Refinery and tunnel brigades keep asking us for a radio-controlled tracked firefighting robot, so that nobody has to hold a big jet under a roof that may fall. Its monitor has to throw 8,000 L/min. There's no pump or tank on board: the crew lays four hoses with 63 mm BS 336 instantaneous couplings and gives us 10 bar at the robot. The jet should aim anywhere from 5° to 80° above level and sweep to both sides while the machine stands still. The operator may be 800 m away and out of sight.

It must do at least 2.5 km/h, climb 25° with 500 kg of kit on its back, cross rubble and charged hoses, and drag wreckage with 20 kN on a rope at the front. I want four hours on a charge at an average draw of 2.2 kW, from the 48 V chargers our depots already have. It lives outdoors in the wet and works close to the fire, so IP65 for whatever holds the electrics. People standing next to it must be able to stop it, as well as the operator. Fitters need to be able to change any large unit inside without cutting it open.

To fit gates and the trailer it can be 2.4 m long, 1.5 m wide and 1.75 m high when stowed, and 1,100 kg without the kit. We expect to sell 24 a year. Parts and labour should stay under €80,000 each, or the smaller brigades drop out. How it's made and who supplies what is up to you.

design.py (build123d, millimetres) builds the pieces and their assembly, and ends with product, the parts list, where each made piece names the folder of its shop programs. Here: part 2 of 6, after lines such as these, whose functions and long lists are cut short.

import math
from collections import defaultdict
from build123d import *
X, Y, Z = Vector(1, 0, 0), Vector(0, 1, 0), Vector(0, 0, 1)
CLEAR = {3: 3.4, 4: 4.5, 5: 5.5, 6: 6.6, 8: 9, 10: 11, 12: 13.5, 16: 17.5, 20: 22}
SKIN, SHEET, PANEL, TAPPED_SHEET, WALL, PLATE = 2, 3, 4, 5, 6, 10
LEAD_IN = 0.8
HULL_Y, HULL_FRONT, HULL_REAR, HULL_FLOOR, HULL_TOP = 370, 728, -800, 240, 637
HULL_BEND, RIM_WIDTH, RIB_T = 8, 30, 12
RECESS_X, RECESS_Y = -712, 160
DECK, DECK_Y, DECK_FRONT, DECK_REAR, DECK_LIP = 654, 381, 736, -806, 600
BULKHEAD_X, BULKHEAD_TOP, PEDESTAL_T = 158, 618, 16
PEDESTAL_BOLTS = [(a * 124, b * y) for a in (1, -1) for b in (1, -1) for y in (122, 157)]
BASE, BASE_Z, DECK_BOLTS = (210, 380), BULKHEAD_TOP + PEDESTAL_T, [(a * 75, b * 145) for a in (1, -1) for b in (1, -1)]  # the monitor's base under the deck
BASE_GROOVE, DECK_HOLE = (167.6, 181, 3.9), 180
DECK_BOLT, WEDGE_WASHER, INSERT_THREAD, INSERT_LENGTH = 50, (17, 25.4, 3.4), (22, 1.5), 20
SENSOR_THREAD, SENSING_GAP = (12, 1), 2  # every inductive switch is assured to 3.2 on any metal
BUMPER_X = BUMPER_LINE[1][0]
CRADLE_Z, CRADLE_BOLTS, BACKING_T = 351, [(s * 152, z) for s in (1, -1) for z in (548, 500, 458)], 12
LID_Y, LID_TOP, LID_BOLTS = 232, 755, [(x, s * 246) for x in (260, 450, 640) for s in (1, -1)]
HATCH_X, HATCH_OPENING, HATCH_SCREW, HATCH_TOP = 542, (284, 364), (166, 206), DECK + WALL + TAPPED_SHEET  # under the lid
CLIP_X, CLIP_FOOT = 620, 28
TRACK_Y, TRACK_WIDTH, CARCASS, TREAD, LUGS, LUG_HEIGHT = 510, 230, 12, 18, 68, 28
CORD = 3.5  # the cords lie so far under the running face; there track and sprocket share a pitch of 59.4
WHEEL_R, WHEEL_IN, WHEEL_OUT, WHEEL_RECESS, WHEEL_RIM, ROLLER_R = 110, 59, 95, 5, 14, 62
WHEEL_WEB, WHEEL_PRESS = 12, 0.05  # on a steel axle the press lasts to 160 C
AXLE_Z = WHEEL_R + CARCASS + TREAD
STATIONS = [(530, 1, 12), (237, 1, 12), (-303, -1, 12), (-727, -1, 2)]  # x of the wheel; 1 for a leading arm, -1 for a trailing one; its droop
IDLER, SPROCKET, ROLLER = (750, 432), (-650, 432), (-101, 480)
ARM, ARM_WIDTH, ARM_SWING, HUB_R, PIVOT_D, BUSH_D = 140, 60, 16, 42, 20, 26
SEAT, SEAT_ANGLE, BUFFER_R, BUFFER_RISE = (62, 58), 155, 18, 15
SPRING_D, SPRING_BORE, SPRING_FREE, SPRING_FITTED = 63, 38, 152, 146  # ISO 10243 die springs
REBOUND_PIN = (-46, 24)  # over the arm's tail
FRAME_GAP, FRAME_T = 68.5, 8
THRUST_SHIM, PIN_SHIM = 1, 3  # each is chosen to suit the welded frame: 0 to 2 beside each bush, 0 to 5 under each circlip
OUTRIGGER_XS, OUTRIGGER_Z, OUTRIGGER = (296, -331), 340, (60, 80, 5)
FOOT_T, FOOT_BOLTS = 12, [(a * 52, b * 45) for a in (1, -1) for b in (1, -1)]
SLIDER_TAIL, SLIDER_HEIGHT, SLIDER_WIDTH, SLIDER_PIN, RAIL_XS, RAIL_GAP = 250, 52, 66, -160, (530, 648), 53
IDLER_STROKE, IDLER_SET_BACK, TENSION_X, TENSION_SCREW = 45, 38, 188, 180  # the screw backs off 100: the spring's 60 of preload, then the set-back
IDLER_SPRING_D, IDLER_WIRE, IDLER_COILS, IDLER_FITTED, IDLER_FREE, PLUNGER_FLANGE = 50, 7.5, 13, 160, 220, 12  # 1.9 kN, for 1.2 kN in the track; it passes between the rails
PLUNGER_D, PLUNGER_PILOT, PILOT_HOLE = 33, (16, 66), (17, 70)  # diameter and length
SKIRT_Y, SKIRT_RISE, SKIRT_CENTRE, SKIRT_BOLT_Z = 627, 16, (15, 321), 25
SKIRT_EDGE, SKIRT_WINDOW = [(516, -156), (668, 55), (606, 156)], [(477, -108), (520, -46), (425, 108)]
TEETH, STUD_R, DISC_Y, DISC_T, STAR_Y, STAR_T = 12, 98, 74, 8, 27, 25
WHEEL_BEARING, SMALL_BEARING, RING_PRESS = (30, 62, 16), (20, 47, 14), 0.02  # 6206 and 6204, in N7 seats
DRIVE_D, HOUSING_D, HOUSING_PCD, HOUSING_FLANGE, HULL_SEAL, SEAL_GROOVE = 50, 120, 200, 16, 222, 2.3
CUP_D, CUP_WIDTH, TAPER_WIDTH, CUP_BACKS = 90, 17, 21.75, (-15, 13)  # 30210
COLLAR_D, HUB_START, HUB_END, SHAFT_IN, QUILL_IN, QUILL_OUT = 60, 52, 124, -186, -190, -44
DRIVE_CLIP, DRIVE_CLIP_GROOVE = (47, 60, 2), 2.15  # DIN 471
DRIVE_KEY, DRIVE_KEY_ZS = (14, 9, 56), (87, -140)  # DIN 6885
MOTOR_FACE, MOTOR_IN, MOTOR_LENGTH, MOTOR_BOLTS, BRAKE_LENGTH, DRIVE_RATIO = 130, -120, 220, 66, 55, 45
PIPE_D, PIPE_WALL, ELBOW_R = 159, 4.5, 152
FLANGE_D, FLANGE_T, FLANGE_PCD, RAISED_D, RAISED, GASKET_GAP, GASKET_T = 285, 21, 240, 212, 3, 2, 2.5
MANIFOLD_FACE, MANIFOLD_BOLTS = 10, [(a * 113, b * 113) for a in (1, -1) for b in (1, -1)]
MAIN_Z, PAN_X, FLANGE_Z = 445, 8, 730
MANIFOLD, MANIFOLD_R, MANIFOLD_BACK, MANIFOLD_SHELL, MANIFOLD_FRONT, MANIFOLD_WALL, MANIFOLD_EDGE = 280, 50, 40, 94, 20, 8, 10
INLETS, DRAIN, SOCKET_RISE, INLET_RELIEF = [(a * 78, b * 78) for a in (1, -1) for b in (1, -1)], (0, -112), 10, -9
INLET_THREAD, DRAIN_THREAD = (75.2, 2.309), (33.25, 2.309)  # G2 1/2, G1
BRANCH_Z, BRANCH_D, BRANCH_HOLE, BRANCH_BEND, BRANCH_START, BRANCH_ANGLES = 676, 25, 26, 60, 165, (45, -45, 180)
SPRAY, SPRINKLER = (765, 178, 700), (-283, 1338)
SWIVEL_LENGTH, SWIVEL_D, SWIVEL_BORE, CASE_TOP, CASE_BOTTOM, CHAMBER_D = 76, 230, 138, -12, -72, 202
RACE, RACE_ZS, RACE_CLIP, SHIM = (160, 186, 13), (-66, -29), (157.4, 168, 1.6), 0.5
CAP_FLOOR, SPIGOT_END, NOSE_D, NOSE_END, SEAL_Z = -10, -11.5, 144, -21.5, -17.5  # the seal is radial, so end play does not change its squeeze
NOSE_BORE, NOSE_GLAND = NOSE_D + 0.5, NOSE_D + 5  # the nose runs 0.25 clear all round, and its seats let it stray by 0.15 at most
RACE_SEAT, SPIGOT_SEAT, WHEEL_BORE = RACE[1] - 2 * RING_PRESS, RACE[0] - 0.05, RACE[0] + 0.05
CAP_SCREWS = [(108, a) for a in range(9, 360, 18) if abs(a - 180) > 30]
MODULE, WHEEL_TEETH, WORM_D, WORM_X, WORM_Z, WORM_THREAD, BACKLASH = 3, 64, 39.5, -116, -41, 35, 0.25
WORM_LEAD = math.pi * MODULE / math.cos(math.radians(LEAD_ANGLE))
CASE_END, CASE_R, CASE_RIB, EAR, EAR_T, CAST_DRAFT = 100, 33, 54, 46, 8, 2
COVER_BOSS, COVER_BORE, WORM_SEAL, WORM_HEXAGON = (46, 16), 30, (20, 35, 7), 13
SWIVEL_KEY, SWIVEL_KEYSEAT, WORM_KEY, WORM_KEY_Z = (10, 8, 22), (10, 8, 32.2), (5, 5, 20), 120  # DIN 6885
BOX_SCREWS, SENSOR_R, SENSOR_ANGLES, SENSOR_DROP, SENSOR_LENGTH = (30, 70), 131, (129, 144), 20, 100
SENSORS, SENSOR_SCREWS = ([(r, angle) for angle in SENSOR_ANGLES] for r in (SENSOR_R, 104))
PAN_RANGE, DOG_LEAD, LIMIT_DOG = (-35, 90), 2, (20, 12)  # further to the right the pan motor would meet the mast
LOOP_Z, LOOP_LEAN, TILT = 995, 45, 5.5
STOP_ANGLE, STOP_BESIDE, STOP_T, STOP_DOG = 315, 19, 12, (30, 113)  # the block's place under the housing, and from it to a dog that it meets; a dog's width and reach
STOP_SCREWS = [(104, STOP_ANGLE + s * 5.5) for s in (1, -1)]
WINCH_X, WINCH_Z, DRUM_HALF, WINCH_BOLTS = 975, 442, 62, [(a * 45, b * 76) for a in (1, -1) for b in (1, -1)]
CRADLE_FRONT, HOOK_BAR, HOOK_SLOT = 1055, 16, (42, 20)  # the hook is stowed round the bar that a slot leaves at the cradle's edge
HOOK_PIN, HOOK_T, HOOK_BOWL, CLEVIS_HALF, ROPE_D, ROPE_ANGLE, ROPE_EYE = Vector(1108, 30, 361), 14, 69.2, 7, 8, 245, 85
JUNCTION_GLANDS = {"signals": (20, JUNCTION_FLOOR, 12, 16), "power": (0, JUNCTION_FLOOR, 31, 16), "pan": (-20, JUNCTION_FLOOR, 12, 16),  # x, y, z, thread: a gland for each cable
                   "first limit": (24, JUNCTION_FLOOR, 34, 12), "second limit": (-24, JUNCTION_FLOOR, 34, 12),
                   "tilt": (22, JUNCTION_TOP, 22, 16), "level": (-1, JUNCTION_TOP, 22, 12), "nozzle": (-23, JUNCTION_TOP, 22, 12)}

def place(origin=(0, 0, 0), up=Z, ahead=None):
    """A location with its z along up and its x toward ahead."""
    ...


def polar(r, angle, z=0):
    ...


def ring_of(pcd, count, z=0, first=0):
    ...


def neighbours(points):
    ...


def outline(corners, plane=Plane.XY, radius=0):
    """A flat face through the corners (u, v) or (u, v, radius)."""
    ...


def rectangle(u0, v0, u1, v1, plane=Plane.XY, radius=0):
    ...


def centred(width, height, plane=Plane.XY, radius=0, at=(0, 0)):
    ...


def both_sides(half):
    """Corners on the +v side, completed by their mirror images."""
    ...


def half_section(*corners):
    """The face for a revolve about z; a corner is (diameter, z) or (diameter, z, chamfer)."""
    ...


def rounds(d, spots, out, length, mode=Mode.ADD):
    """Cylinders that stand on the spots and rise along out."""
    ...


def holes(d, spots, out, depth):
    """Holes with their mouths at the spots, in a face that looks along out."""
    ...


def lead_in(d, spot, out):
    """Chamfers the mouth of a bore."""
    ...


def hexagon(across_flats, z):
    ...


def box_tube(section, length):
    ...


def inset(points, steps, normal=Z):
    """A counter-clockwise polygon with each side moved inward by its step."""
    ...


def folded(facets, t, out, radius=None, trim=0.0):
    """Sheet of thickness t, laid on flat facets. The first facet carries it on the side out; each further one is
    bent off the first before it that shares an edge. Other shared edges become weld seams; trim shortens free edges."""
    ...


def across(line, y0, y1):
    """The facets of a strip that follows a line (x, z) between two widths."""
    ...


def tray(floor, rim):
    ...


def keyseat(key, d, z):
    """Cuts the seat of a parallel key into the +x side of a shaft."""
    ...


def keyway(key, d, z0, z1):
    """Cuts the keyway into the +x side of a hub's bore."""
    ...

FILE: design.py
def make_lid():
    crease, brow, chin, tail, foot = (690, LID_TOP), (753, 724), (742, 662), 205, DECK
    top = both_sides([(crease[0], LID_Y), (tail, LID_Y), (180, 185), (265, 95)])
    slope = [(crease[0], LID_Y, LID_TOP), (crease[0], -LID_Y, LID_TOP)]
    eaves = (crease[0] + 0.9 * (brow[0] - crease[0]), LID_TOP + 0.9 * (brow[1] - LID_TOP))
    slope += [(x, y, z) for (x, z), y in ((eaves, -LID_Y), (eaves, -160), (brow, -152), (brow, 152), (eaves, 160), (eaves, LID_Y))]
    nose = [(x, y, z) for (x, z), y in ((brow, -152), (brow, 152), (chin, 105), (chin, -105))]
    walls = [[(x, s * LID_Y, z) for x, z in ((tail, LID_TOP), crease, eaves, (700, foot), (tail, foot))] for s in (1, -1)]
    feet = [[(tail, s * LID_Y, foot), (700, s * LID_Y, foot), (690, s * 258, foot), (tail + 10, s * 258, foot)] for s in (1, -1)]
    with BuildPart() as lid:
        add(folded([[(*p, LID_TOP) for p in top], slope, nose, *walls, *feet], SKIN, Z))
        holes(CLEAR[5], [(*p, foot + SKIN) for p in LID_BOLTS], Z, SKIN)
    return lid.part


def make_winch_cradle():
    back, half = BUMPER_X + WALL, 176
    with BuildPart() as cradle:
        upright = [(back, y, z) for y, z in ((-half, CRADLE_Z), (half, CRADLE_Z), (half, 560), (162, 572), (-162, 572), (-half, 560))]
        floor = [(x, y, CRADLE_Z) for x, y in both_sides([(back, half), (1020, 140), (CRADLE_FRONT, 104)])]
        add(folded([upright, floor], WALL, -X, HULL_BEND))
        extrude(outline([(-128, 573), (-80, 470, 20), (80, 470, 20), (128, 573)], Plane.YZ), back + 1, mode=Mode.SUBTRACT)
        holes(CLEAR[12], [(back, y, z) for y, z in CRADLE_BOLTS], X, WALL)
        holes(CLEAR[10], [(WINCH_X + x, y, CRADLE_Z) for x, y in WINCH_BOLTS], Z, WALL)
        extrude(centred(*HOOK_SLOT, Plane.XY.offset(CRADLE_Z), 3, (CRADLE_FRONT - HOOK_BAR - HOOK_SLOT[0] / 2, HOOK_PIN.Y)), -WALL, mode=Mode.SUBTRACT)
    return cradle.part


def make_cradle_gusset():
    back = BUMPER_X + WALL
    with BuildPart() as gusset:
        corners = [(back, CRADLE_Z + 12), (back + 12, CRADLE_Z), (1015, CRADLE_Z), (1015, CRADLE_Z + 8), (WINCH_X, 364), (898, 391, 25), (868, 555, 4), (back, 555)]
        extrude(outline(corners, Plane.XZ), PLATE / 2, both=True)
    return gusset.part


# ---------------------------------------------------------------- running gear

def arm_place(x, lead, droop):
    """The arm of a wheel station, with its pivot as the origin, in the track's middle plane."""
    ahead = Vector(lead * math.cos(math.radians(droop)), 0, -math.sin(math.radians(droop)))
    return place(Vector(x, 0, AXLE_Z) - ahead * ARM, -lead * Y, ahead)


SEAT_PLACE = place(SEAT, polar(1, SEAT_ANGLE), Z)
SWUNG_BUFFER = (Rot(0, 0, ARM_SWING) * SEAT_PLACE * Pos(0, 0, BUFFER_RISE)).position
PEG_LENGTH = round(SPRING_FITTED - BUFFER_R - (SWUNG_BUFFER - Vector(SEAT)).dot(polar(1, SEAT_ANGLE)), 1)


def rebound_place(station):
    return arm_place(*station) * Pos(*REBOUND_PIN)


def make_frame_plate():
    lobes = []
    for station in sorted(STATIONS):
        p, lead = arm_place(*station).position, station[1]
        lobes += [(p.X - lead * dx, z, 20) for dx, z in ((95, 225), (50, p.Z - 34), (-28, p.Z - 34), (-55, 225))[::lead]]
    top = [(600, 300, 20), (690, 390, 20), (690, 472, 10), (TENSION_X - 12, 472, 10), (TENSION_X - 32, 398, 20), (-515, 398, 20), (-603, 300, 20)]
    pins = [where(station).position + Y * FRAME_T / 2 for station in STATIONS for where in (lambda station: arm_place(*station), rebound_place)]
    guide, r = IDLER[0] + SLIDER_PIN, PIVOT_D / 2
    with BuildPart() as plate:
        extrude(outline(lobes + top, Plane.XZ), FRAME_T / 2, both=True)
        holes(PIVOT_D, pins, Y, FRAME_T)
        for x in OUTRIGGER_XS:
            extrude(centred(OUTRIGGER[0] + 0.1, OUTRIGGER[1] + 0.1, Plane.XZ, 10, (x, OUTRIGGER_Z)), FRAME_T, both=True, mode=Mode.SUBTRACT)
        slot = rectangle(guide - IDLER_SET_BACK - r, IDLER[1] - r - 1, guide + IDLER_STROKE + r, IDLER[1] + r + 1, Plane.XZ, r + 1)  # the idler goes back for fitting the track
        extrude(slot, FRAME_T, both=True, mode=Mode.SUBTRACT)
        holes(80, [(x, FRAME_T / 2, 315) for x in (-430, -220, 170)], Y, FRAME_T)
    return plate.part


def make_outrigger():
    return box_tube(OUTRIGGER, SKIRT_Y - SKIN - PLATE - HULL_Y - FOOT_T)


def make_outrigger_foot():
    with BuildPart() as foot:
        extrude(centred(144, 130, radius=12), FOOT_T)
        holes(12, [(*p, FOOT_T) for p in FOOT_BOLTS], Z, FOOT_T)
    return foot.part


def make_skirt_pad():
    with BuildPart() as pad:
        extrude(centred(*OUTRIGGER[:2], radius=10), PLATE)
        holes(10, [(0, s * SKIRT_BOLT_Z, PLATE) for s in (1, -1)], Z, PLATE)
    return pad.part


def make_spring_seat():
    with BuildPart() as seat:
        extrude(centred(FRAME_GAP, 66), PLATE)
        holes(16.5, [(0, 0, PLATE)], Z, PLATE)
    return seat.part


def make_stop_peg():
    with BuildPart() as peg:
        revolve(half_section((0, -PEG_LENGTH), (28, -PEG_LENGTH, 2), (28, -16), (36, -12), (36, 0), (16, 0), (16, PLATE + 3, 1), (0, PLATE + 3)), Axis.Z)
    return peg.part


def coil(outside, bore, length):  # the coil is drawn as the tube that it fills
    with BuildPart() as spring:
        revolve(half_section((bore, 0), (outside, 0), (outside, length), (bore, length)), Axis.Z)
    return spring.part


def make_wheel_spring():
    return coil(SPRING_D, SPRING_BORE, SPRING_FITTED)


def make_idler_spring():
    return coil(IDLER_SPRING_D, IDLER_SPRING_D - 2 * IDLER_WIRE, IDLER_FITTED)


def bearing_seats(bearing, x, hub=ARM_WIDTH):
    """Bores a hub of that width for two ball bearings, which stand as far apart as the faces of an arm."""
    _, outside, width = bearing
    for s in (1, -1):
        holes(outside - RING_PRESS, [(x, 0, s * ARM_WIDTH)], s * Z, ARM_WIDTH / 2 + width)
        lead_in(outside - RING_PRESS, (x, 0, s * hub / 2), s * Z)
    holes(outside - 6, [(x, 0, ARM_WIDTH)], Z, 2 * ARM_WIDTH)


def make_wheel_arm():
    low, high = (Vector(SEAT) + polar(s * 33, SEAT_ANGLE - 90) for s in (-1, 1))
    tail, ledge = REBOUND_PIN[0] - 14, REBOUND_PIN[1] - PIVOT_D / 2
    corners = [(tail, -4, 6), (-16, -26, 20), (ARM + HUB_R, -HUB_R - 4, HUB_R), (ARM + HUB_R, 34, HUB_R), (high.X, high.Y, 4), (low.X, low.Y), (-16, 26, 12),
               (-30, ledge, 6), (tail, ledge, 4)]
    with BuildPart() as arm:
        extrude(outline(corners), ARM_WIDTH / 2, both=True)
        holes(BUSH_D, [(0, 0, ARM_WIDTH / 2)], Z, ARM_WIDTH)
        for s in (1, -1):
            lead_in(BUSH_D, (0, 0, s * ARM_WIDTH / 2), s * Z)
        bearing_seats(WHEEL_BEARING, ARM)
        holes(10, [SEAT], polar(1, SEAT_ANGLE), 22)
    return arm.part


def make_pivot_pin():
    grip, d = FRAME_GAP + 2 * FRAME_T + PIN_SHIM, PIVOT_D - 0.05
    with BuildPart() as pin:
        revolve(half_section((0, 5), (30, 5, 1), (30, 0), (d, 0), (d, -grip - 0.2), (19, -grip - 0.2), (19, -grip - 1.5), (d, -grip - 1.5),
                             (d, -grip - 5, 1), (0, -grip - 5)), Axis.Z)
    return pin.part


def make_idler_slider():
    half, edge = SLIDER_WIDTH / 2, SLIDER_HEIGHT / 2
    with BuildPart() as slider:
        corners = [(-SLIDER_TAIL, -edge, 2), (-62, -edge, 20), (-30, -HUB_R, 20), (HUB_R, -HUB_R, HUB_R)]
        extrude(outline(both_sides(corners)), half, both=True)
        bearing_seats(WHEEL_BEARING, 0, SLIDER_WIDTH)
        holes(PIVOT_D, [(SLIDER_PIN, 0, half)], Z, SLIDER_WIDTH)
        holes(PILOT_HOLE[0], [(-SLIDER_TAIL, 0, 0)], -X, PILOT_HOLE[1])
    return slider.part


def make_idler_rail():
    with BuildPart() as rail:
        extrude(rectangle(RAIL_XS[0], -FRAME_GAP / 2, RAIL_XS[1], FRAME_GAP / 2), PLATE)
    return rail.part


def make_idler_plunger():
    """It sits on the tension screw's tip. Its flange seats the spring, its shoulder stops the idler when the track pulls in reverse,
    and its pilot stays in the slider even when the spring is slack."""
    back, (pilot, length) = -PLUNGER_FLANGE - 20, PLUNGER_PILOT
    with BuildPart() as plunger:
        revolve(half_section((0, IDLER_FITTED + length), (pilot, IDLER_FITTED + length, 1), (pilot, IDLER_FITTED), (PLUNGER_D, IDLER_FITTED, 1), (PLUNGER_D, 0),
                             (IDLER_SPRING_D, 0, 0.5), (IDLER_SPRING_D, -PLUNGER_FLANGE, 0.5), (PLUNGER_D, -PLUNGER_FLANGE), (PLUNGER_D, back, 1), (20.5, back, 0.5),
                             (20.5, -PLUNGER_FLANGE), (0, -PLUNGER_FLANGE)), Axis.Z)
    return plunger.part


def make_tension_block():
    with BuildPart() as block:
        extrude(centred(FRAME_GAP, 60), 20)
        holes(20, [(0, 0, 20)], Z, 20)
    return block.part


def make_roller_post():
    with BuildPart() as post:
        extrude(outline(both_sides([(-122, -22, 4), (-55, -22, 20), (-22, -31, 20), (31, -31, 31)])), FRAME_GAP / 2, both=True)
        bearing_seats(SMALL_BEARING, 0, FRAME_GAP)
    return post.part


WHEEL_SEAT = WHEEL_OUT - 12
AXLE_END = WHEEL_SEAT - 1  # short of the seat, so that the washer clamps the wheel against the bearing's inner ring


def axle(bearing):
    """A live axle with a shoulder between its bearings; the wheels are pressed onto its ends."""
    d, _, width = bearing
    shoulder = ARM_WIDTH / 2 - width
    half = [(d + 5, shoulder), (d + 0.01, shoulder), (d + 0.01, AXLE_END, 1), (0, AXLE_END)]
    with BuildPart() as shaft:
        revolve(half_section(*both_sides(half)), Axis.Z)
        for s in (1, -1):
            holes(10, [(0, 0, s * AXLE_END)], s * Z, 28)
    return shaft.part


def make_wheel_axle():
    return axle(WHEEL_BEARING)


def make_roller_axle():
    return axle(SMALL_BEARING)


def wheel_blank(r, bearing):
    """A disc wheel; its boss reaches in to the bearing's inner ring."""
    bore, boss, face = bearing[0] + 0.01 - WHEEL_PRESS, bearing[0] + 9, WHEEL_OUT
    with BuildPart() as disc:
        revolve(half_section((bore, ARM_WIDTH / 2, 1), (boss, ARM_WIDTH / 2), (boss, 44), (boss + 30, WHEEL_IN), (2 * r, WHEEL_IN, 3), (2 * r, face, 3),
                             (bearing[1] - 8, face, 1), (bearing[1] - 8, WHEEL_SEAT), (bore, WHEEL_SEAT)), Axis.Z)
    return disc.part


def wheel_recess(r, bearing):
    """The diameters of hub and rim."""
    return bearing[1] + 14, 2 * (r - WHEEL_RIM)


def wheel(r, bearing, *recesses):
    hub, rim = wheel_recess(r, bearing)
    with BuildPart() as disc:
        add(wheel_blank(r, bearing))
        for face, floor in ((WHEEL_OUT, WHEEL_OUT - WHEEL_RECESS), *recesses):
            revolve(half_section((rim, face), (hub, face), (hub, floor), (rim, floor)), Axis.Z, mode=Mode.SUBTRACT)
    return disc.part


WHEEL_BACK = WHEEL_OUT - WHEEL_RECESS - WHEEL_WEB  # its back is hollowed to the web


def make_road_wheel():
    return wheel(WHEEL_R, WHEEL_BEARING, (WHEEL_IN, WHEEL_BACK))


def make_carrier_roller():
    return wheel(ROLLER_R, SMALL_BEARING)


def make_axle_washer():
    with BuildPart() as washer:
        rounds(37, [(0, 0, 0)], Z, PANEL)
        holes(CLEAR[10], [(0, 0, PANEL)], Z, PANEL)
    return washer.part


def skirt_polygon(half, step, y):
    """The skirt's outline is point-symmetric about its centre."""
    corners = inset(half + [(-x, -z) for x, z in half], step)
    return [(SKIRT_CENTRE[0] + p.X, y, SKIRT_CENTRE[1] + p.Y) for p in corners]


def make_left_skirt_frame():
    crown = SKIRT_Y + SKIRT_RISE
    slots = [[(528, 97), (550, 97), (575, 56), (562, 38)], [(487, 97), (509, 97), (551, 22), (540, 2)]]
    with BuildPart() as frame:
        add(folded(tray(skirt_polygon(SKIRT_EDGE, 21, crown), skirt_polygon(SKIRT_EDGE, 0, SKIRT_Y - SKIN)), SKIN, Y))
        cuts = [skirt_polygon(SKIRT_WINDOW, 1, crown)]
        cuts += [[(SKIRT_CENTRE[0] + s * x, crown, SKIRT_CENTRE[1] + s * z) for x, z in slot] for slot in slots for s in (1, -1)]
        for cut in cuts:
            extrude(Face(Wire.make_polygon(cut)), SKIN, dir=Y, mode=Mode.SUBTRACT)
    return frame.part


def make_left_skirt_floor():
    with BuildPart() as floor:
        add(folded(tray(skirt_polygon(SKIRT_WINDOW, 24, SKIRT_Y), skirt_polygon(SKIRT_WINDOW, 0, SKIRT_Y + SKIRT_RISE)), SKIN, -Y))
        holes(CLEAR[10], [(x, SKIRT_Y, OUTRIGGER_Z + s * SKIRT_BOLT_Z) for x in OUTRIGGER_XS for s in (1, -1)], Y, SKIN)
    return floor.part


def make_right_skirt_frame():
    with BuildPart() as frame:
        add(make_left_skirt_frame())
        mirror(about=Plane.XZ, mode=Mode.REPLACE)
    return frame.part


def make_right_skirt_floor():
    with BuildPart() as floor:
        add(make_left_skirt_floor())
        mirror(about=Plane.XZ, mode=Mode.REPLACE)
    return floor.part


WHEEL_CENTRES = [SPROCKET, (STATIONS[-1][0], AXLE_Z), (STATIONS[0][0], AXLE_Z), IDLER]


def track_loop(r):
    return outline([tuple(p)[:2] for p in inset(WHEEL_CENTRES, -r)], Plane.XZ, r)


def track_stations():
    """One location a pitch on the belt's inside, with z outward; the pitch is measured along the cords, and the first lies between two teeth of the sprocket."""
    centres, r = [Vector(x, 0, z) for x, z in WHEEL_CENTRES], WHEEL_R + CORD
    legs = []
    for before, here, after in neighbours(centres):
        come, go = (here - before).normalized(), (after - here).normalized()
        legs.append((here, come, math.radians(come.get_angle(go)) * r, go, (after - here).length))
    pitch, stations = sum(leg[2] + leg[4] for leg in legs) / LUGS, []
    for k in range(LUGS):
        s = (k + 0.5) * pitch
        for centre, come, wrap, go, straight in legs:
            if 0 <= s < wrap + straight:
                ahead = come.rotate(Axis.Y, -math.degrees(min(s, wrap) / r))
                stations.append(place(centre + Y.cross(ahead) * WHEEL_R + go * max(s - wrap, 0), Y.cross(ahead), ahead))
            s -= wrap + straight
    return stations


def make_track():
    half = TRACK_WIDTH / 2
    chevron = [(-46, -12), (-20, -22), (28, 28), (28, 64), (2, 64), (-44, 16)]
    shoulder = [(-26, 72), (2, 70), (26, 80), (26, half - 0.5), (-22, half - 0.5)]
    stud = [(-20, -66), (6, -66), (14, -34), (-14, -32)]
    edge_block = [(-23, -half + 0.5), (23, -half + 0.5), (21, -82), (0, -72), (-21, -82)]
    pockets = [(chevron, None), (shoulder, [(-13, 84), (15, 88), (3, 106)]), (stud, None), (edge_block, [(-12, -105), (12, -105), (0, -83)])]
    tapered = lambda corners, s, z, height, draft: Solid.extrude_taper(outline([(x, s * y) for x, y in corners], Plane.XY.offset(z)), Z * height, draft)
    tread = [tapered(block, s, 2, CARCASS + TREAD, 7) - (tapered(pocket, s, CARCASS + TREAD - 7, 10, 0) if pocket else []) for s in (1, -1) for block, pocket in pockets]
    lug = [(-15, 2), (15, 2), (8, -LUG_HEIGHT), (-8, -LUG_HEIGHT)]
    lugs = [Solid.extrude(outline(lug, Plane.XZ.offset(s * 24)), Y * -s * 31) for s in (1, -1)]
    with BuildPart() as track:
        extrude(track_loop(WHEEL_R + CARCASS), half, both=True)
        extrude(track_loop(WHEEL_R), half, both=True, mode=Mode.SUBTRACT)
        add([block.moved(station) for k, station in enumerate(track_stations()) for block in tread[4 * (k % 2):4 * (k % 2) + 4] + lugs])
        extrude(track_loop(AXLE_Z), half + 1, both=True, mode=Mode.INTERSECT)
    return track.part


# ---------------------------------------------------------------- track drive

TRACK_MIDDLE = TRACK_Y - HULL_Y
INNER_DISC, OUTER_DISC = TRACK_MIDDLE - DISC_Y - DISC_T, TRACK_MIDDLE + DISC_Y
STARS = (TRACK_MIDDLE - STAR_Y - STAR_T, TRACK_MIDDLE + STAR_Y)
INNER_CONE, OUTER_CONE = CUP_BACKS[0] - TAPER_WIDTH, CUP_BACKS[1] + TAPER_WIDTH


def make_output_housing():
    inner, nose, seat = -34, 48, CUP_D - RING_PRESS
    with BuildPart() as housing:
        revolve(half_section((seat, inner, 1), (HOUSING_D, inner, 1), (HOUSING_D, 0), (HULL_SEAL + 22, 0, 1), (HULL_SEAL + 22, HOUSING_FLANGE, 2), (HOUSING_D, HOUSING_FLANGE),
                             (HOUSING_D, nose, 3), (seat, nose, 1), (seat, CUP_BACKS[1]), (80, CUP_BACKS[1]), (80, CUP_BACKS[0]), (seat, CUP_BACKS[0])), Axis.Z)
        revolve(half_section((HULL_SEAL - 1, 0), (HULL_SEAL + 7, 0), (HULL_SEAL + 7, SEAL_GROOVE), (HULL_SEAL - 1, SEAL_GROOVE)), Axis.Z, mode=Mode.SUBTRACT)
        holes(CLEAR[12], ring_of(HOUSING_PCD, 8, HOUSING_FLANGE, 22.5), Z, HOUSING_FLANGE)
    return housing.part


CONE_SEAT, HUB_SEAT, SHAFT_OUT = DRIVE_D + RING_PRESS, DRIVE_D - 0.05, HUB_END - 2


def make_drive_shaft():
    seat, free, end, groove = CONE_SEAT, HUB_SEAT, SHAFT_OUT, INNER_CONE - DRIVE_CLIP_GROOVE
    with BuildPart() as shaft:
        revolve(half_section((0, SHAFT_IN), (free, SHAFT_IN, 1), (free, groove), (DRIVE_CLIP[0], groove), (DRIVE_CLIP[0], INNER_CONE), (seat, INNER_CONE),
                             (seat, OUTER_CONE), (COLLAR_D, OUTER_CONE, 1), (COLLAR_D, HUB_START, 1), (free, HUB_START), (free, end, 1), (0, end)), Axis.Z)
        for z in DRIVE_KEY_ZS:
            keyseat(DRIVE_KEY, DRIVE_D, z)
        holes(16, [(0, 0, end)], Z, 40)
    return shaft.part


CONE_STAND_OUT = 1.75


def make_cone_spacer():
    """Both cones are pressed up to it and kept by the circlip; it is faced to suit each pair, for 0.05 of end play."""
    low, high = CUP_BACKS[0] - CONE_STAND_OUT, CUP_BACKS[1] + CONE_STAND_OUT
    with BuildPart() as spacer:
        revolve(half_section((DRIVE_D + 0.2, low, 0.5), (62, low, 0.5), (62, high, 0.5), (DRIVE_D + 0.2, high, 0.5)), Axis.Z)
    return spacer.part


def make_shaft_washer():
    with BuildPart() as washer:
        rounds(64, [(0, 0, 0)], Z, FRAME_T)
        holes(CLEAR[16], [(0, 0, FRAME_T)], Z, FRAME_T)
    return washer.part


def make_sprocket_hub():
    disc, first, second, end = INNER_DISC + DISC_T, STARS[0] + STAR_T, STARS[1], STARS[1] + STAR_T
    with BuildPart() as hub:
        revolve(half_section((DRIVE_D, HUB_START, 1), (82, HUB_START, 1), (82, disc), (88, disc, 1), (88, first), (96, first), (96, second), (88, second),
                             (88, end, 1), (72, end, 1), (72, HUB_END), (DRIVE_D, HUB_END, 1)), Axis.Z)
        keyway(DRIVE_KEY, DRIVE_D, HUB_START, HUB_END)
    return hub.part


def make_sprocket_star():
    """Its teeth drive one row of the track's lugs."""
    gap = outline([(78, -12, 5), (WHEEL_R + 2, -19.5), (WHEEL_R + 2, 19.5), (78, 12, 5)])
    with BuildPart() as star:
        rounds(2 * WHEEL_R, [(0, 0, 0)], Z, STAR_T)
        for k in range(TEETH):
            extrude(Rot(0, 0, (k + 0.5) * 360 / TEETH) * gap, STAR_T, mode=Mode.SUBTRACT)
        holes(88.4, [(0, 0, STAR_T)], Z, STAR_T)
    return star.part

def sprocket_disc(bore, bolts):
    with BuildPart() as disc:
        rounds(2 * WHEEL_R, [(0, 0, 0)], Z, DISC_T)
        holes(36, ring_of(2 * WHEEL_R + 20, TEETH, DISC_T, 180 / TEETH), Z, DISC_T)
        holes(bore, [(0, 0, DISC_T)], Z, DISC_T)
        if bolts:
            holes(CLEAR[8], ring_of(2 * STUD_R, TEETH, DISC_T), Z, DISC_T)
    return disc.part


def make_inner_sprocket_disc():
    return sprocket_disc(82.4, bolts=False)


def make_outer_sprocket_disc():
    return sprocket_disc(98, bolts=True)


STUD_LENGTH = DISC_Y - STAR_Y - STAR_T


def stud_blank():
    with BuildPart() as blank:
        revolve(half_section((0, 0), (20, 0, 1), (20, STUD_LENGTH, 0.5), (0, STUD_LENGTH)), Axis.Z)
    return blank.part


def make_sprocket_stud():
    with BuildPart() as stud:
        add(stud_blank())
        holes(8, [(0, 0, STUD_LENGTH)], Z, STUD_LENGTH)
    return stud.part


MOTOR_PLACE = place((MOTOR_FACE, 0, MOTOR_IN), X, Y)
MOTOR_SCREWS = ring_of(2 * math.sqrt(2) * MOTOR_BOLTS, 4, first=45)
BRAKE_SCREWS, ENCODER_SCREWS = ring_of(132, 3, first=30), ring_of(70, 2)


def make_reducer_case():
    with BuildPart() as case:
        extrude(outline(both_sides([(-100, 100, 70), (MOTOR_FACE, 100, 12)]), Plane.XY.offset(QUILL_IN + 2)), 150)
        revolve(half_section((0, -40), (170, -40), (170, -30), (236, -30), (236, -WALL), (0, -WALL)), Axis.Z)
        extrude(centred(166, 166, Plane(MOTOR_PLACE), 12), -24)
        holes(HOUSING_D + 0.1, [(0, 0, -WALL)], Z, 32)
        holes(70.2, [(0, 0, 0)], Z, -QUILL_IN)
        holes(80.2, [(0, 0, -54.95)], Z, 20.1)
        holes(12, ring_of(HOUSING_PCD, 8, -WALL, 22.5), Z, 24)
        holes(10, [(MOTOR_PLACE * Pos(p)).position for p in MOTOR_SCREWS], X, 22)
        holes(110, [MOTOR_PLACE.position], X, 4)
        holes(44.2, [MOTOR_PLACE.position], X, MOTOR_FACE - 26)
        holes(54.2, [MOTOR_PLACE.position - X * 49.95], X, 20.1)
    return case.part


def make_reducer_quill():
    """It runs in the reducer's own bearings; shaft and key are free to slide in it, so that the taper bearings alone locate the shaft."""
    with BuildPart() as quill:
        revolve(half_section((DRIVE_D, QUILL_IN), (70, QUILL_IN), (70, -75), (80, -75), (80, -55), (70, -55), (70, QUILL_OUT), (DRIVE_D, QUILL_OUT, 1)), Axis.Z)
        keyway(DRIVE_KEY, DRIVE_D, QUILL_IN, QUILL_OUT)
    return quill.part


def make_reducer_pinion():
    with BuildPart() as pinion:
        revolve(half_section((0, 35.1 - MOTOR_FACE), (44, 35.1 - MOTOR_FACE), (44, -70), (54, -70), (54, -50), (44, -50), (44, -5), (24, -5), (24, -42), (0, -42)), Axis.Z)
        keyway((8, 7), 24, -42, -5)
    return pinion.part


def make_motor_stator():
    with BuildPart() as stator:
        extrude(centred(166, 166, radius=12), 14)
        fins = [corner for z in range(30, 190, 16) for corner in ((150, z), (162, z), (162, z + 6), (150, z + 6))]
        revolve(half_section((0, -3), (109.9, -3), (109.9, 0), (150, 0), *fins, (150, MOTOR_LENGTH), (0, MOTOR_LENGTH)), Axis.Z)
        extrude(rectangle(70, -35, 112, 35, Plane.XY.offset(130), 6), 70)
        revolve(half_section((0, -3), (30.1, -3), (30.1, 30), (91, 30), (91, 190), (30.1, 190), (30.1, MOTOR_LENGTH), (0, MOTOR_LENGTH)), Axis.Z, mode=Mode.SUBTRACT)
        holes(CLEAR[10], [p + Z * 14 for p in MOTOR_SCREWS], Z, 14)
        holes(8, [p + Z * MOTOR_LENGTH for p in BRAKE_SCREWS], Z, 18)
    return stator.part


def make_motor_rotor():
    with BuildPart() as rotor:
        revolve(half_section((0, -40), (23.96, -40, 1), (23.96, -4), (30, -4), (30, 30.2), (90, 30.2), (90, 189.8), (30, 189.8), (30, MOTOR_LENGTH),
                             (25, MOTOR_LENGTH), (25, MOTOR_LENGTH + BRAKE_LENGTH), (10, MOTOR_LENGTH + BRAKE_LENGTH), (10, MOTOR_LENGTH + BRAKE_LENGTH + 15),
                             (0, MOTOR_LENGTH + BRAKE_LENGTH + 15)), Axis.Z)
        extrude(rectangle(8, -3.9, 14.9, 3.9, Plane.XY.offset(-36)), 28)
        extrude(rectangle(8, -3.9, 15.4, 3.9, Plane.XY.offset(MOTOR_LENGTH + 3)), 20)
    return rotor.part


def make_brake():
    with BuildPart() as brake:
        revolve(half_section((46, 0), (148, 0), (148, BRAKE_LENGTH, 2), (25.4, BRAKE_LENGTH), (25.4, 26), (46, 26), (46, 18.2), (116, 18.2), (116, 7.8), (46, 7.8)), Axis.Z)
        rounds(12, [polar(70, -35, 36)], polar(1, -35), 55)  # the hand release, for towing
        holes(CLEAR[8], [p + Z * BRAKE_LENGTH for p in BRAKE_SCREWS], Z, BRAKE_LENGTH)
        holes(5, [p + Z * BRAKE_LENGTH for p in ENCODER_SCREWS], Z, 16)
    return brake.part


def make_brake_rotor():
    """The friction disc on its hub, which is keyed to the motor's shaft."""
    with BuildPart() as rotor:
        revolve(half_section((25.04, 0.5, 0.5), (45, 0.5), (45, 8), (115, 8), (115, 18), (45, 18), (45, 25.5), (25.04, 25.5)), Axis.Z)
        keyway((8, 7), 25, 0, 26)
    return rotor.part


def make_encoder():
    with BuildPart() as encoder:
        revolve(half_section((10.4, 0), (84, 0), (84, 4), (56, 4), (56, 24, 2), (0, 24), (0, 17), (10.4, 17)), Axis.Z)
        holes(CLEAR[5], [p + Z * 4 for p in ENCODER_SCREWS], Z, 4)
    return encoder.part


# ---------------------------------------------------------------- waterway

PIPE_BORE = PIPE_D - 2 * PIPE_WALL
PIPE_SET_BACK = RAISED + 6  # from a flange's face to the pipe's end, for the inside weld
MAIN_START = RECESS_X + MANIFOLD_FACE + GASKET_GAP
STUB_START, UPSTAND_START = MAIN_Z + ELBOW_R, BASE_Z + 6
STUB_LENGTH = BASE_Z - 6 - STUB_START
MAIN_LENGTH = PAN_X - ELBOW_R - MAIN_START - PIPE_SET_BACK
UPSTAND_LENGTH = FLANGE_Z - GASKET_GAP / 2 - PIPE_SET_BACK - UPSTAND_START
RISER_START = FLANGE_Z + GASKET_GAP / 2 + PIPE_SET_BACK
RISER_LENGTH = LOOP_Z - SWIVEL_LENGTH - RISER_START


def pipe(length, ports=()):
    with BuildPart() as tube:
        revolve(half_section((PIPE_BORE, 0), (PIPE_D, 0), (PIPE_D, length), (PIPE_BORE, length)), Axis.Z)
        for angle in ports:
            holes(BRANCH_HOLE, [polar(PIPE_D / 2, angle, BRANCH_Z - UPSTAND_START)], polar(1, angle), 10)
    return tube.part


def make_main_pipe():
    return pipe(MAIN_LENGTH)


def make_main_stub():
    return pipe(STUB_LENGTH)


def make_upstand():
    return pipe(UPSTAND_LENGTH, BRANCH_ANGLES)


def make_riser():
    return pipe(RISER_LENGTH)


def make_loop_pipe():
    return pipe(SWIVEL_LENGTH)


def make_elbow():
    """It starts at the origin along z and turns toward x."""
    with BuildPart() as elbow:
        with BuildSketch():
            Circle(PIPE_D / 2)
            Circle(PIPE_BORE / 2, mode=Mode.SUBTRACT)
        revolve(axis=Axis((ELBOW_R, 0, 0), Y), revolution_arc=90)
    return elbow.part


def make_pipe_flange():
    """Its raised face lies at z = 0."""
    back = RAISED + FLANGE_T
    with BuildPart() as flange:
        revolve(half_section((PIPE_BORE, 0), (RAISED_D, 0), (RAISED_D, RAISED), (FLANGE_D, RAISED, 1), (FLANGE_D, back, 1), (PIPE_D + 1, back, 1),
                             (PIPE_D + 1, PIPE_SET_BACK), (PIPE_BORE, PIPE_SET_BACK)), Axis.Z)
        holes(CLEAR[20], ring_of(FLANGE_PCD, 8, back, 22.5), Z, FLANGE_T)
    return flange.part


def make_flange_gasket():
    with BuildPart() as gasket:
        rounds(FLANGE_D - 4, [(0, 0, -GASKET_T / 2)], Z, GASKET_T)
        holes(PIPE_BORE + 4, [(0, 0, GASKET_T / 2)], Z, GASKET_T)
        holes(20.5, ring_of(FLANGE_PCD, 8, GASKET_T / 2, 22.5), Z, GASKET_T)
    return gasket.part


def make_pedestal():
    """The water main ends in it; the monitor's base comes down with the deck on its O-ring."""
    inner, outer, depth = BASE_GROOVE
    with BuildPart() as plate:
        extrude(centred(290, 360, radius=20), PEDESTAL_T)
        holes(PIPE_D + 0.4, [(0, 0, PEDESTAL_T)], Z, PEDESTAL_T)
        revolve(half_section((inner, PEDESTAL_T), (outer, PEDESTAL_T), (outer, PEDESTAL_T - depth), (inner, PEDESTAL_T - depth)), Axis.Z, mode=Mode.SUBTRACT)
        holes(CLEAR[12], [(*p, PEDESTAL_T) for p in PEDESTAL_BOLTS], Z, PEDESTAL_T)
        holes(INSERT_THREAD[0], [(*p, PEDESTAL_T) for p in DECK_BOLTS], Z, PEDESTAL_T)
    return plate.part


def make_monitor_base():
    with BuildPart() as plate:
        extrude(centred(*BASE, radius=20), PEDESTAL_T)
        holes(PIPE_D + 0.4, [(0, 0, PEDESTAL_T)], Z, PEDESTAL_T)
        holes(CLEAR[16], [(*p, PEDESTAL_T) for p in DECK_BOLTS], Z, PEDESTAL_T)
    return plate.part


def make_manifold_back():
    with BuildPart() as plate:
        extrude(centred(MANIFOLD, MANIFOLD, radius=MANIFOLD_R), MANIFOLD_BACK)
        holes(PIPE_BORE, [(0, 0, 0)], -Z, MANIFOLD_BACK)
        holes(20, ring_of(FLANGE_PCD, 8, first=22.5), -Z, 32)
        holes(12, [(*p, 0) for p in MANIFOLD_BOLTS], -Z, 26)
    return plate.part


def make_manifold_face():
    """The manifold's raised face. It reaches through the hull's wall, so that the flange bolts bear on the gasket alone."""
    with BuildPart() as ring:
        rounds(RAISED_D, [(0, 0, 0)], -Z, MANIFOLD_FACE)
        holes(PIPE_BORE + 8, [(0, 0, 0)], Z, MANIFOLD_FACE)
    return ring.part


def make_manifold_shell():
    """One of two halves, welded together."""
    half = MANIFOLD / 2 - 1
    with BuildPart() as shell:
        line = [(0, half), (half, half), (half, -half), (0, -half)]
        add(folded(across(line, -MANIFOLD_SHELL / 2, MANIFOLD_SHELL / 2), MANIFOLD_WALL, -Z, MANIFOLD_R - 3))
    return shell.part


def make_manifold_front():
    with BuildPart() as plate:
        extrude(centred(MANIFOLD, MANIFOLD, radius=MANIFOLD_R), MANIFOLD_FRONT)
        fillet(plate.edges().group_by(Axis.Z)[-1], MANIFOLD_EDGE)
        holes(88.5, [(*p, MANIFOLD_FRONT) for p in INLETS], Z, MANIFOLD_FRONT)
        holes(DRAIN_THREAD[0], [(*DRAIN, MANIFOLD_FRONT)], Z, MANIFOLD_FRONT)
    return plate.part


def make_chain_eye():
    with BuildPart() as eye:
        extrude(outline([(-20, 0), (20, 0), (12, 30, 10), (-12, 30, 10)], Plane.YZ), WALL / 2, both=True)
        holes(12, [(WALL / 2, 0, 17)], X, WALL)
    return eye.part


def make_inlet_socket():
    with BuildPart() as socket:
        revolve(half_section((INLET_THREAD[0], INLET_RELIEF), (77, INLET_RELIEF), (77, -MANIFOLD_FRONT), (88, -MANIFOLD_FRONT, 1), (88, 0), (108, 0),
                             (108, SOCKET_RISE, 3), (INLET_THREAD[0], SOCKET_RISE)), Axis.Z)
    return socket.part


def make_inlet_coupling():
    """63 mm instantaneous male coupling, BS 336, with a non-return flap in its threaded end."""
    # its nose is drawn without the locking shoulder
    with BuildPart() as coupling:
        revolve(half_section((0, -24), (INLET_THREAD[0], -24), (INLET_THREAD[0], 0), (70, 0), (70, 50, 3), (0, 50)), Axis.Z)
        extrude(outline([tuple(p)[:2] for p in ring_of(102, 8, first=22.5)]), 11)
        holes(58, [(0, 0, 50)], Z, 74)
    return coupling.part


def make_inlet_cap():
    with BuildPart() as cap:
        revolve(half_section((68.4, 13), (80, 13), (80, 55, 3), (0, 55), (0, 50), (68.4, 50)), Axis.Z)
        extrude(centred(20, 14, Plane.XZ, 5, (0, 60)), 2, both=True)
        holes(7, [(0, 2, 61)], Y, 4)
    return cap.part


def make_drain_valve():
    with BuildPart() as valve:
        revolve(half_section((0, -15), (DRAIN_THREAD[0], -15), (DRAIN_THREAD[0], 0), (36, 0), (36, 25), (46, 35), (46, 65), (36, 75), (36, 100), (42, 100),
                             (42, 116, 3), (0, 116)), Axis.Z)
        extrude(hexagon(41, 0), 14)
        extrude(hexagon(41, 82), 14)
        rounds(24, [(0, 0, 50)], -X, 48)
        holes(25, [(0, 0, -15)], -Z, 55)
    return valve.part


def make_drain_handwheel():
    with BuildPart() as handwheel:
        extrude(hexagon(48, 0), 10)
        fillet(handwheel.edges().filter_by(Axis.Z), 10)
    return handwheel.part


def make_branch_fitting():
    """A weld-in compression fitting, long enough for its nut to stand clear of the flange; z runs outward from the upstand's axis."""
    wall, nut = PIPE_D / 2, BRANCH_START - 6
    with BuildPart() as fitting:
        rounds(BRANCH_HOLE - 0.1, [(0, 0, wall - 6)], Z, 7)
        rounds(30, [(0, 0, wall)], Z, nut - wall)
        extrude(hexagon(32, nut), 22)
        holes(18, [(0, 0, BRANCH_START)], Z, BRANCH_START)
        rounds(BRANCH_D, [(0, 0, BRANCH_START)], Z, 20, Mode.SUBTRACT)
    return fitting.part


SPRAY_POINTS = [polar(BRANCH_START, BRANCH_ANGLES[0], BRANCH_Z) + X * PAN_X, Vector(PAN_X + SPRAY[1], SPRAY[1], BRANCH_Z), Vector(SPRAY)]
MAST_PIPE_POINTS = [Vector(PAN_X - BRANCH_START, 0, BRANCH_Z), Vector(SPRINKLER[0], 0, BRANCH_Z), Vector(SPRINKLER[0], 0, SPRINKLER[1])]


def bent_tube(points):
    """A tube with one bend: it starts at the origin along x and turns toward y."""
    first, second = points[1] - points[0], points[2] - points[1]
    with BuildPart() as tube:
        with BuildLine():
            FilletPolyline((0, 0, 0), X * first.length, X * first.length + polar(second.length, first.get_angle(second)), radius=BRANCH_BEND)
        with BuildSketch(Plane.YZ):
            Circle(BRANCH_D / 2)
            Circle(BRANCH_D / 2 - 2.5, mode=Mode.SUBTRACT)
        sweep()
    return tube.part


def make_spray_pipe():
    return bent_tube(SPRAY_POINTS)


def make_mast_pipe():
    return bent_tube(MAST_PIPE_POINTS)


def make_spray_socket():
    with BuildPart() as socket:
        revolve(half_section((BRANCH_D, -22), (38, -22, 2), (38, -6), (46, 0), (46, 14), (34, 24), (18, 24), (18, 0), (BRANCH_D, 0)), Axis.Z)
    return socket.part


def make_spray_head():
    with BuildPart() as head:
        extrude(hexagon(30, 24), 24)
        revolve(half_section((0, 48), (26, 48), (22, 66, 3), (0, 66)), Axis.Z)
        holes(8, [(0, 0, 66)], Z, 42)
    return head.part


def make_sprinkler():
    with BuildPart() as head:
        revolve(half_section((8, 24), (22, 24), (22, 34), (8, 34)), Axis.Z)
        extrude(outline([(-11, 30), (11, 30), (13, 45), (3, 60), (-3, 60), (-13, 45)], Plane.XZ), 2, both=True)
        extrude(outline([(-7, 24), (7, 24), (9, 44), (0, 56), (-9, 44)], Plane.XZ), 2, both=True, mode=Mode.SUBTRACT)
        rounds(30, [(0, 0, 60)], Z, 2)
    return head.part


CLIP_Z = BRANCH_Z + (SPRAY[2] - BRANCH_Z) * (CLIP_X - SPRAY_POINTS[1].X) / (SPRAY[0] - SPRAY_POINTS[1].X) - HATCH_TOP


def make_pipe_clip():
    with BuildPart() as clip:
        extrude(outline([(-36, 0), (19, 0), (19, CLIP_Z + 19, 16), (-19, CLIP_Z + 19, 16), (-19, 4), (-36, 4)], Plane.YZ), 8, both=True)
        extrude(rectangle(-13, -20, 13, CLIP_Z + 13, Plane.YZ, 13), 8, both=True, mode=Mode.SUBTRACT)
        holes(CLEAR[5], [(0, -CLIP_FOOT, 4)], Z, 4)
    return clip.part


# ---------------------------------------------------------------- monitor

def make_riser_gusset():
    with BuildPart() as gusset:
        extrude(outline([(0, 6), (6, 0), (26, 0), (26, 8), (5, 115), (0, 115)], Plane.XZ), WALL / 2, both=True)
    return gusset.part


def make_limit_dog():
    """It stands on the monitor's flange, between two bolts."""
    (length, t), foot = LIMIT_DOG, FLANGE_Z + GASKET_GAP / 2 + RAISED + FLANGE_T
    with BuildPart() as dog:
        extrude(rectangle(-length / 2, 0, length / 2, LOOP_Z + BRACKET_Z - SENSOR_LENGTH - SENSING_GAP - foot, Plane.YZ), t / 2, both=True)
    return dog.part


def make_stop_block():
    """Screwed flat under a swivel's housing; each of its ends lies flat on a stop dog."""
    end = [polar(reach, STOP_BESIDE) + polar(STOP_DOG[0] / 2, STOP_BESIDE - 90) for reach in (92, STOP_DOG[1] - 1)]
    with BuildPart() as block:
        extrude(outline(both_sides([*[(p.X, p.Y, 1) for p in end], (114, 12, 10)]), Plane.XY.offset(CASE_BOTTOM)), -STOP_T)
        holes(CLEAR[8], [polar(r, angle - STOP_ANGLE, CASE_BOTTOM) for r, angle in STOP_SCREWS], Z, STOP_T)
    return block.part


def make_stop_dog():
    """Welded to the pipe under a swivel; the housing's stop block meets its side."""
    width, reach = STOP_DOG
    with BuildPart() as dog:
        extrude(outline(both_sides([(0, width / 2), (reach, width / 2, 3)]), Plane.XY.offset(CASE_BOTTOM - 1)), -PLATE)
        holes(PIPE_D, [(0, 0, 0)], Z, 2 * SWIVEL_LENGTH)
    return dog.part


def make_loop_gusset():
    """It stands on the swivel cap, against the back of the first elbow."""
    with BuildPart() as gusset:
        extrude(outline([(40, 4), (PIPE_D / 2 + 4, 4), (PIPE_D / 2 + 8, -2), (104, -2), (104, 8), (72, 72), (40, 72)], Plane.XZ), WALL / 2, both=True)
        holes(2 * ELBOW_R + PIPE_D, [(-ELBOW_R, WALL / 2, 0)], Y, WALL)
    return gusset.part


RACE_TOP = RACE_ZS[1] + RACE[2]


def make_swivel_spigot():
    seat, end, bore, gland = SPIGOT_SEAT, SPIGOT_END, NOSE_BORE, NOSE_GLAND
    groove, clip = RACE_CLIP[0], (RACE_TOP, RACE_TOP + RACE_CLIP[2] + 0.15)
    with BuildPart() as spigot:
        revolve(half_section((PIPE_BORE, -SWIVEL_LENGTH), (PIPE_D, -SWIVEL_LENGTH), (PIPE_D, -71), (168, -71), (168, RACE_ZS[0]), (seat, RACE_ZS[0]), (seat, clip[0]),
                             (groove, clip[0]), (groove, clip[1]), (seat, clip[1]), (seat, end, LEAD_IN), (bore, end, 0.5), (bore, SEAL_Z + 2), (gland, SEAL_Z + 2),
                             (gland, SEAL_Z - 2), (bore, SEAL_Z - 2), (bore, NOSE_END - 1.5), (SWIVEL_BORE, NOSE_END - 1.5), (SWIVEL_BORE, -55)), Axis.Z)
        keyseat(SWIVEL_KEYSEAT, RACE[0], WORM_Z)
    return spigot.part


CAP_PILOT, CAP_PILOT_END, CAP_SEAT, CAP_SKIRT_END, CAP_RELIEF = CHAMBER_D - 0.16, -20, RACE[1] + 0.04, -25, 180


def cap_section(stock=0):
    """With stock on the faces that are finished once the loop is welded."""
    pilot, seat, nose, face, shoulder = CAP_PILOT + 2 * stock, CAP_SEAT - 2 * stock, NOSE_D + 2 * stock, CASE_TOP - stock, RACE_TOP + SHIM - stock
    edge = LEAD_IN + stock
    return half_section((PIPE_BORE, 0), (PIPE_D, 0), (PIPE_D, -2), (SWIVEL_D - 2, -2, 1), (SWIVEL_D - 2, face), (pilot, face), (pilot, CAP_PILOT_END, edge), (193, CAP_PILOT_END),
                        (193, CAP_SKIRT_END), (seat, CAP_SKIRT_END, edge), (seat, shoulder), (CAP_RELIEF, shoulder), (CAP_RELIEF, CAP_FLOOR), (nose, CAP_FLOOR),
                        (nose, NOSE_END, edge), (SWIVEL_BORE - 2, NOSE_END), (SWIVEL_BORE - 2, CAP_FLOOR))


def make_swivel_cap():
    with BuildPart() as cap:
        revolve(cap_section(), Axis.Z)
        holes(CLEAR[6], [polar(*p, -2) for p in CAP_SCREWS], Z, 10)
    return cap.part


def swivel_casting(stock=0):
    """The housing before it is bored, parted at the worm's axis, with stock on the faces that are machined."""
    # the fillet that the pattern has between drum and worm case is not drawn
    slope, low, high = math.tan(math.radians(CAST_DRAFT)), CASE_BOTTOM - stock, CASE_TOP + stock
    rib = [(-CASE_RIB - stock, 0), (-CASE_RIB - stock * 0.8, 12), (54, 14), (55, 0)]
    with BuildSketch() as case:
        Circle(CASE_R)
        add(outline(rib + [(u, -v) for u, v in rib[2:0:-1]]))
        fillet([corner for corner in case.vertices() if abs(math.hypot(corner.X, corner.Y) - CASE_R) < 0.01], 5)
    with BuildPart() as casting:
        revolve(half_section((0, low), (SWIVEL_D - 2 * slope * (WORM_Z - low), low), (SWIVEL_D, WORM_Z), (SWIVEL_D - 2 * slope * (high - WORM_Z), high), (0, high)), Axis.Z)
        extrude(Plane((WORM_X, 0, WORM_Z), X, -Y) * case.sketch, CASE_END + stock, both=True)
        extrude(centred(400, 400, Plane.XY.offset(low)), high - low, mode=Mode.INTERSECT)
    return casting.part


def make_swivel_housing():
    with BuildPart() as housing:
        add(swivel_casting())
        step = RACE_ZS[0] + RACE[2]
        revolve(half_section((0, CASE_TOP), (CHAMBER_D, CASE_TOP), (CHAMBER_D, step), (RACE_SEAT, step), (RACE_SEAT, RACE_ZS[0]), (178, RACE_ZS[0]),
                             (178, CASE_BOTTOM), (0, CASE_BOTTOM)), Axis.Z, mode=Mode.SUBTRACT)
        holes(SMALL_BEARING[1] - RING_PRESS, [(WORM_X, CASE_END, WORM_Z)], Y, 2 * CASE_END)
        for d, spot, out in ((CHAMBER_D, (0, 0, CASE_TOP), Z), (RACE_SEAT, (0, 0, step), Z), *[(SMALL_BEARING[1] - RING_PRESS, (WORM_X, s * CASE_END, WORM_Z), s * Y) for s in (1, -1)]):
            lead_in(d, spot, out)
        holes(6, [polar(*p, CASE_TOP) for p in CAP_SCREWS], Z, 16)
        holes(8, [polar(*p, CASE_BOTTOM) for p in STOP_SCREWS], -Z, 17)
        holes(5, [polar(*p, CASE_BOTTOM) for p in SENSOR_SCREWS], -Z, 14)
        for s in (1, -1):
            holes(6, [(WORM_X + k * EAR, s * CASE_END, WORM_Z) for k in (1, -1)], s * Y, 17)
        holes(5, [(WORM_X - CASE_RIB, y, WORM_Z) for y in BOX_SCREWS], -X, 17)
        holes(6, [(WORM_X - CASE_RIB, 0, WORM_Z)], -X, 14)
        holes(3, [(WORM_X - CASE_RIB, 0, WORM_Z)], -X, CASE_RIB)
    return housing.part


WHEEL_FACE, WHEEL_OUTSIDE, WHEEL_HUB_D, WHEEL_HUB = 22, 200, 170, RACE_ZS[1] - RACE_ZS[0] - RACE[2]
WHEEL_PITCH_R = WHEEL_TEETH * WORM_LEAD / (2 * math.pi)
THROAT_R, ROOT_R = (-WORM_X - WHEEL_PITCH_R + k * MODULE for k in (-1, 1.25))  # tips and roots wrap round the worm's axis at these radii


def wrapped(radius, z):
    """The wheel's radius, at z from its middle plane, that lies this far from the worm's axis."""
    return -WORM_X - math.sqrt(radius ** 2 - z ** 2)


def flank_angle(r, z, side):
    """One side (1 or -1) of the gap on the x axis: in each plane z it is the involute that mates with the worm's section there."""
    wrap, lead, involute = math.asin(2 * z / WORM_D), WORM_LEAD / (2 * math.pi), lambda a: math.tan(a) - a
    slope = math.tan(math.radians(20)) * math.cos(wrap) + side * lead * math.sin(wrap) / (WORM_D / 2)
    half_gap = WORM_LEAD / 4 + BACKLASH / 2 - (wrapped(WORM_D / 2, z) - WHEEL_PITCH_R) * slope
    pressure = math.atan(slope)
    unwound = involute(math.acos(WHEEL_PITCH_R * math.cos(pressure) / r)) - involute(pressure)
    return math.degrees((lead * wrap + side * half_gap) / WHEEL_PITCH_R + side * unwound)


def worm_wheel_teeth(z):
    root, top, pitch, edges = wrapped(ROOT_R, z), WHEEL_OUTSIDE / 2 + 0.5, 360 / WHEEL_TEETH, []
    flank = lambda k, side: [polar(r, k * pitch + flank_angle(r, z, side), z) for r in (root, (root + top) / 2, top)[::side]]
    for k in range(WHEEL_TEETH):
        rising, falling = flank(k, 1), flank(k + 1, -1)
        edges += [Edge.make_three_point_arc(*rising), Edge.make_line(rising[2], falling[0]), Edge.make_three_point_arc(*falling), Edge.make_line(falling[2], flank(k + 1, 1)[0])]
    return Face(Wire(edges))


def worm_wheel_blank(throated=True):
    hub, rim = WHEEL_HUB / 2, WHEEL_FACE / 2
    with BuildPart() as blank:
        revolve(half_section(*both_sides([(WHEEL_BORE, hub, 0.5), (WHEEL_HUB_D, hub), (WHEEL_HUB_D, rim), (WHEEL_OUTSIDE, rim)])), Axis.Z)
        if throated:
            Torus(-WORM_X, THROAT_R, mode=Mode.SUBTRACT)
    return blank.part


def make_worm_wheel():
    """Throated, so that each tooth bears on the worm along a line across its face. Its hub is faced to suit each pair of bearings, for 0.05 of play under the retaining ring."""
    # 2.2 kN on 40 mm of line is about 210 MPa with the nozzle level and full; 260 at the rated torque and 370 at the peak
    with BuildPart() as gear:
        loft([worm_wheel_teeth(k * WHEEL_HUB / 4) for k in range(-2, 3)])
        add(worm_wheel_blank(), mode=Mode.INTERSECT)
        keyway(SWIVEL_KEY, RACE[0], -WHEEL_HUB / 2, WHEEL_HUB / 2)
    return gear.part


WORM_SHANK, WORM_STUB, WORM_END = 28, 16, 138
WORM_SHOULDER, HEXAGON_START = CASE_END - SMALL_BEARING[2] - SHIM, CASE_END + COVER_BOSS[1] + 2
WORM_TIP, WORM_ROOT = WORM_D + 2 * MODULE, WORM_D - 2.5 * MODULE
WORM_GAP = WORM_LEAD / 2 - 2.5 * MODULE * math.tan(math.radians(20))


def worm_blank():
    seat, stub = SMALL_BEARING[0] + 0.01, WORM_STUB - 0.03
    ends = [[(WORM_TIP, s * WORM_THREAD), (WORM_SHANK, s * WORM_THREAD), (WORM_SHANK, s * WORM_SHOULDER, 0.5), (seat, s * WORM_SHOULDER), (seat, s * step, 1),
             (stub, s * step), (stub, s * WORM_END, 1), (0, s * WORM_END)] for s, step in ((1, CASE_END + 2), (-1, HEXAGON_START))]
    with BuildPart() as blank:
        revolve(half_section(*ends[0], *reversed(ends[1])), Axis.Z)
    return blank.part


def make_worm():
    """A single right-hand start, with a tooth on the +x side at z = 0; the motor takes the +z end, the ratchet spanner the other."""
    flare = (WORM_TIP - WORM_ROOT + 2) / 2 * math.tan(math.radians(20))
    groove = half_section((WORM_ROOT, -WORM_GAP / 2), (WORM_TIP + 2, -WORM_GAP / 2 - flare), (WORM_TIP + 2, WORM_GAP / 2 + flare), (WORM_ROOT, WORM_GAP / 2))
    turn = Solid.sweep(groove, Wire([Edge.make_helix(WORM_LEAD, WORM_LEAD, WORM_D / 2)]), is_frenet=True)
    with BuildPart() as worm:
        add(worm_blank())
        for k in range(-5, 4):
            add(Pos(0, 0, (k + 0.5) * WORM_LEAD) * turn, mode=Mode.SUBTRACT)
        keyseat(WORM_KEY, WORM_STUB, WORM_KEY_Z)
        extrude(centred(WORM_SHANK, WORM_SHANK, Plane.XY.offset(-WORM_END)) - hexagon(WORM_HEXAGON, -WORM_END), WORM_END - HEXAGON_START, dir=Z, mode=Mode.SUBTRACT)
    return worm.part


EAR_OUTLINE = [(EAR + 16, 0, 8), (0, 40, 30), (-EAR - 16, 0, 8), (0, -40, 30)]
RING_RELIEF = 36  # cover and gearmotor bear on the outer rings alone, through shims that are chosen to take up the end play


def make_worm_cover():
    with BuildPart() as cover:
        extrude(outline(EAR_OUTLINE), EAR_T)
        rounds(COVER_BOSS[0], [(0, 0, 0)], Z, COVER_BOSS[1])
        holes(COVER_BORE, [(0, 0, 0)], -Z, COVER_BOSS[1])
        holes(WORM_SEAL[1], [(0, 0, COVER_BOSS[1])], Z, WORM_SEAL[2])
        lead_in(WORM_SEAL[1], (0, 0, COVER_BOSS[1]), Z)
        holes(CLEAR[6], [(s * EAR, 0, EAR_T) for s in (1, -1)], Z, EAR_T)
    return cover.part


GEARMOTOR_LENGTH, GEARMOTOR_GLAND = 290, (0, -44, 268)
GEARMOTOR_PORT = place(GEARMOTOR_GLAND, -Y)


def make_gearmotor_case():
    fins = [corner for z in range(165, 245, 10) for corner in ((72, z), (80, z), (80, z + 5), (72, z + 5))]
    with BuildPart() as case:
        extrude(outline(EAR_OUTLINE), EAR_T)
        revolve(half_section((0, EAR_T), (58, EAR_T), (58, 16), (74, 22), (74, 60), (78, 60), (78, 75), (72, 75), *fins, (72, 245), (80, 245),
                             (80, GEARMOTOR_LENGTH, 3), (0, GEARMOTOR_LENGTH)), Axis.Z)
        extrude(centred(28, 30, Plane.XZ, 3, (0, GEARMOTOR_GLAND[2])), -GEARMOTOR_GLAND[1])
        holes(16, [GEARMOTOR_GLAND], -Y, 10)
        holes(30, [(0, 0, GEARMOTOR_LENGTH)], Z, 2)
        rounds(7, ring_of(60, 4, GEARMOTOR_LENGTH, 45), Z, 2)  # the end cap's screws
        holes(RING_RELIEF, [(0, 0, 0)], -Z, 3)
        holes(26, [(0, 0, 0)], -Z, 10)
        holes(32.2, [(0, 0, 9.95)], -Z, 39.9)
        holes(CLEAR[6], [(s * EAR, 0, EAR_T) for s in (1, -1)], Z, EAR_T)
    return case.part


def make_gearmotor_shaft():
    with BuildPart() as shaft:
        revolve(half_section((WORM_STUB, 3), (25.8, 3), (25.8, 10), (32, 10), (32, 49.8), (0, 49.8), (0, 42), (WORM_STUB, 42)), Axis.Z)
        keyway(WORM_KEY, WORM_STUB, 3, 42)
    return shaft.part


def junction_port(lead):
    """The mouth of a lead's gland on the junction box, with z outward."""
    x, y, z, _ = JUNCTION_GLANDS[lead]
    return place((x, y, z), Y * y)
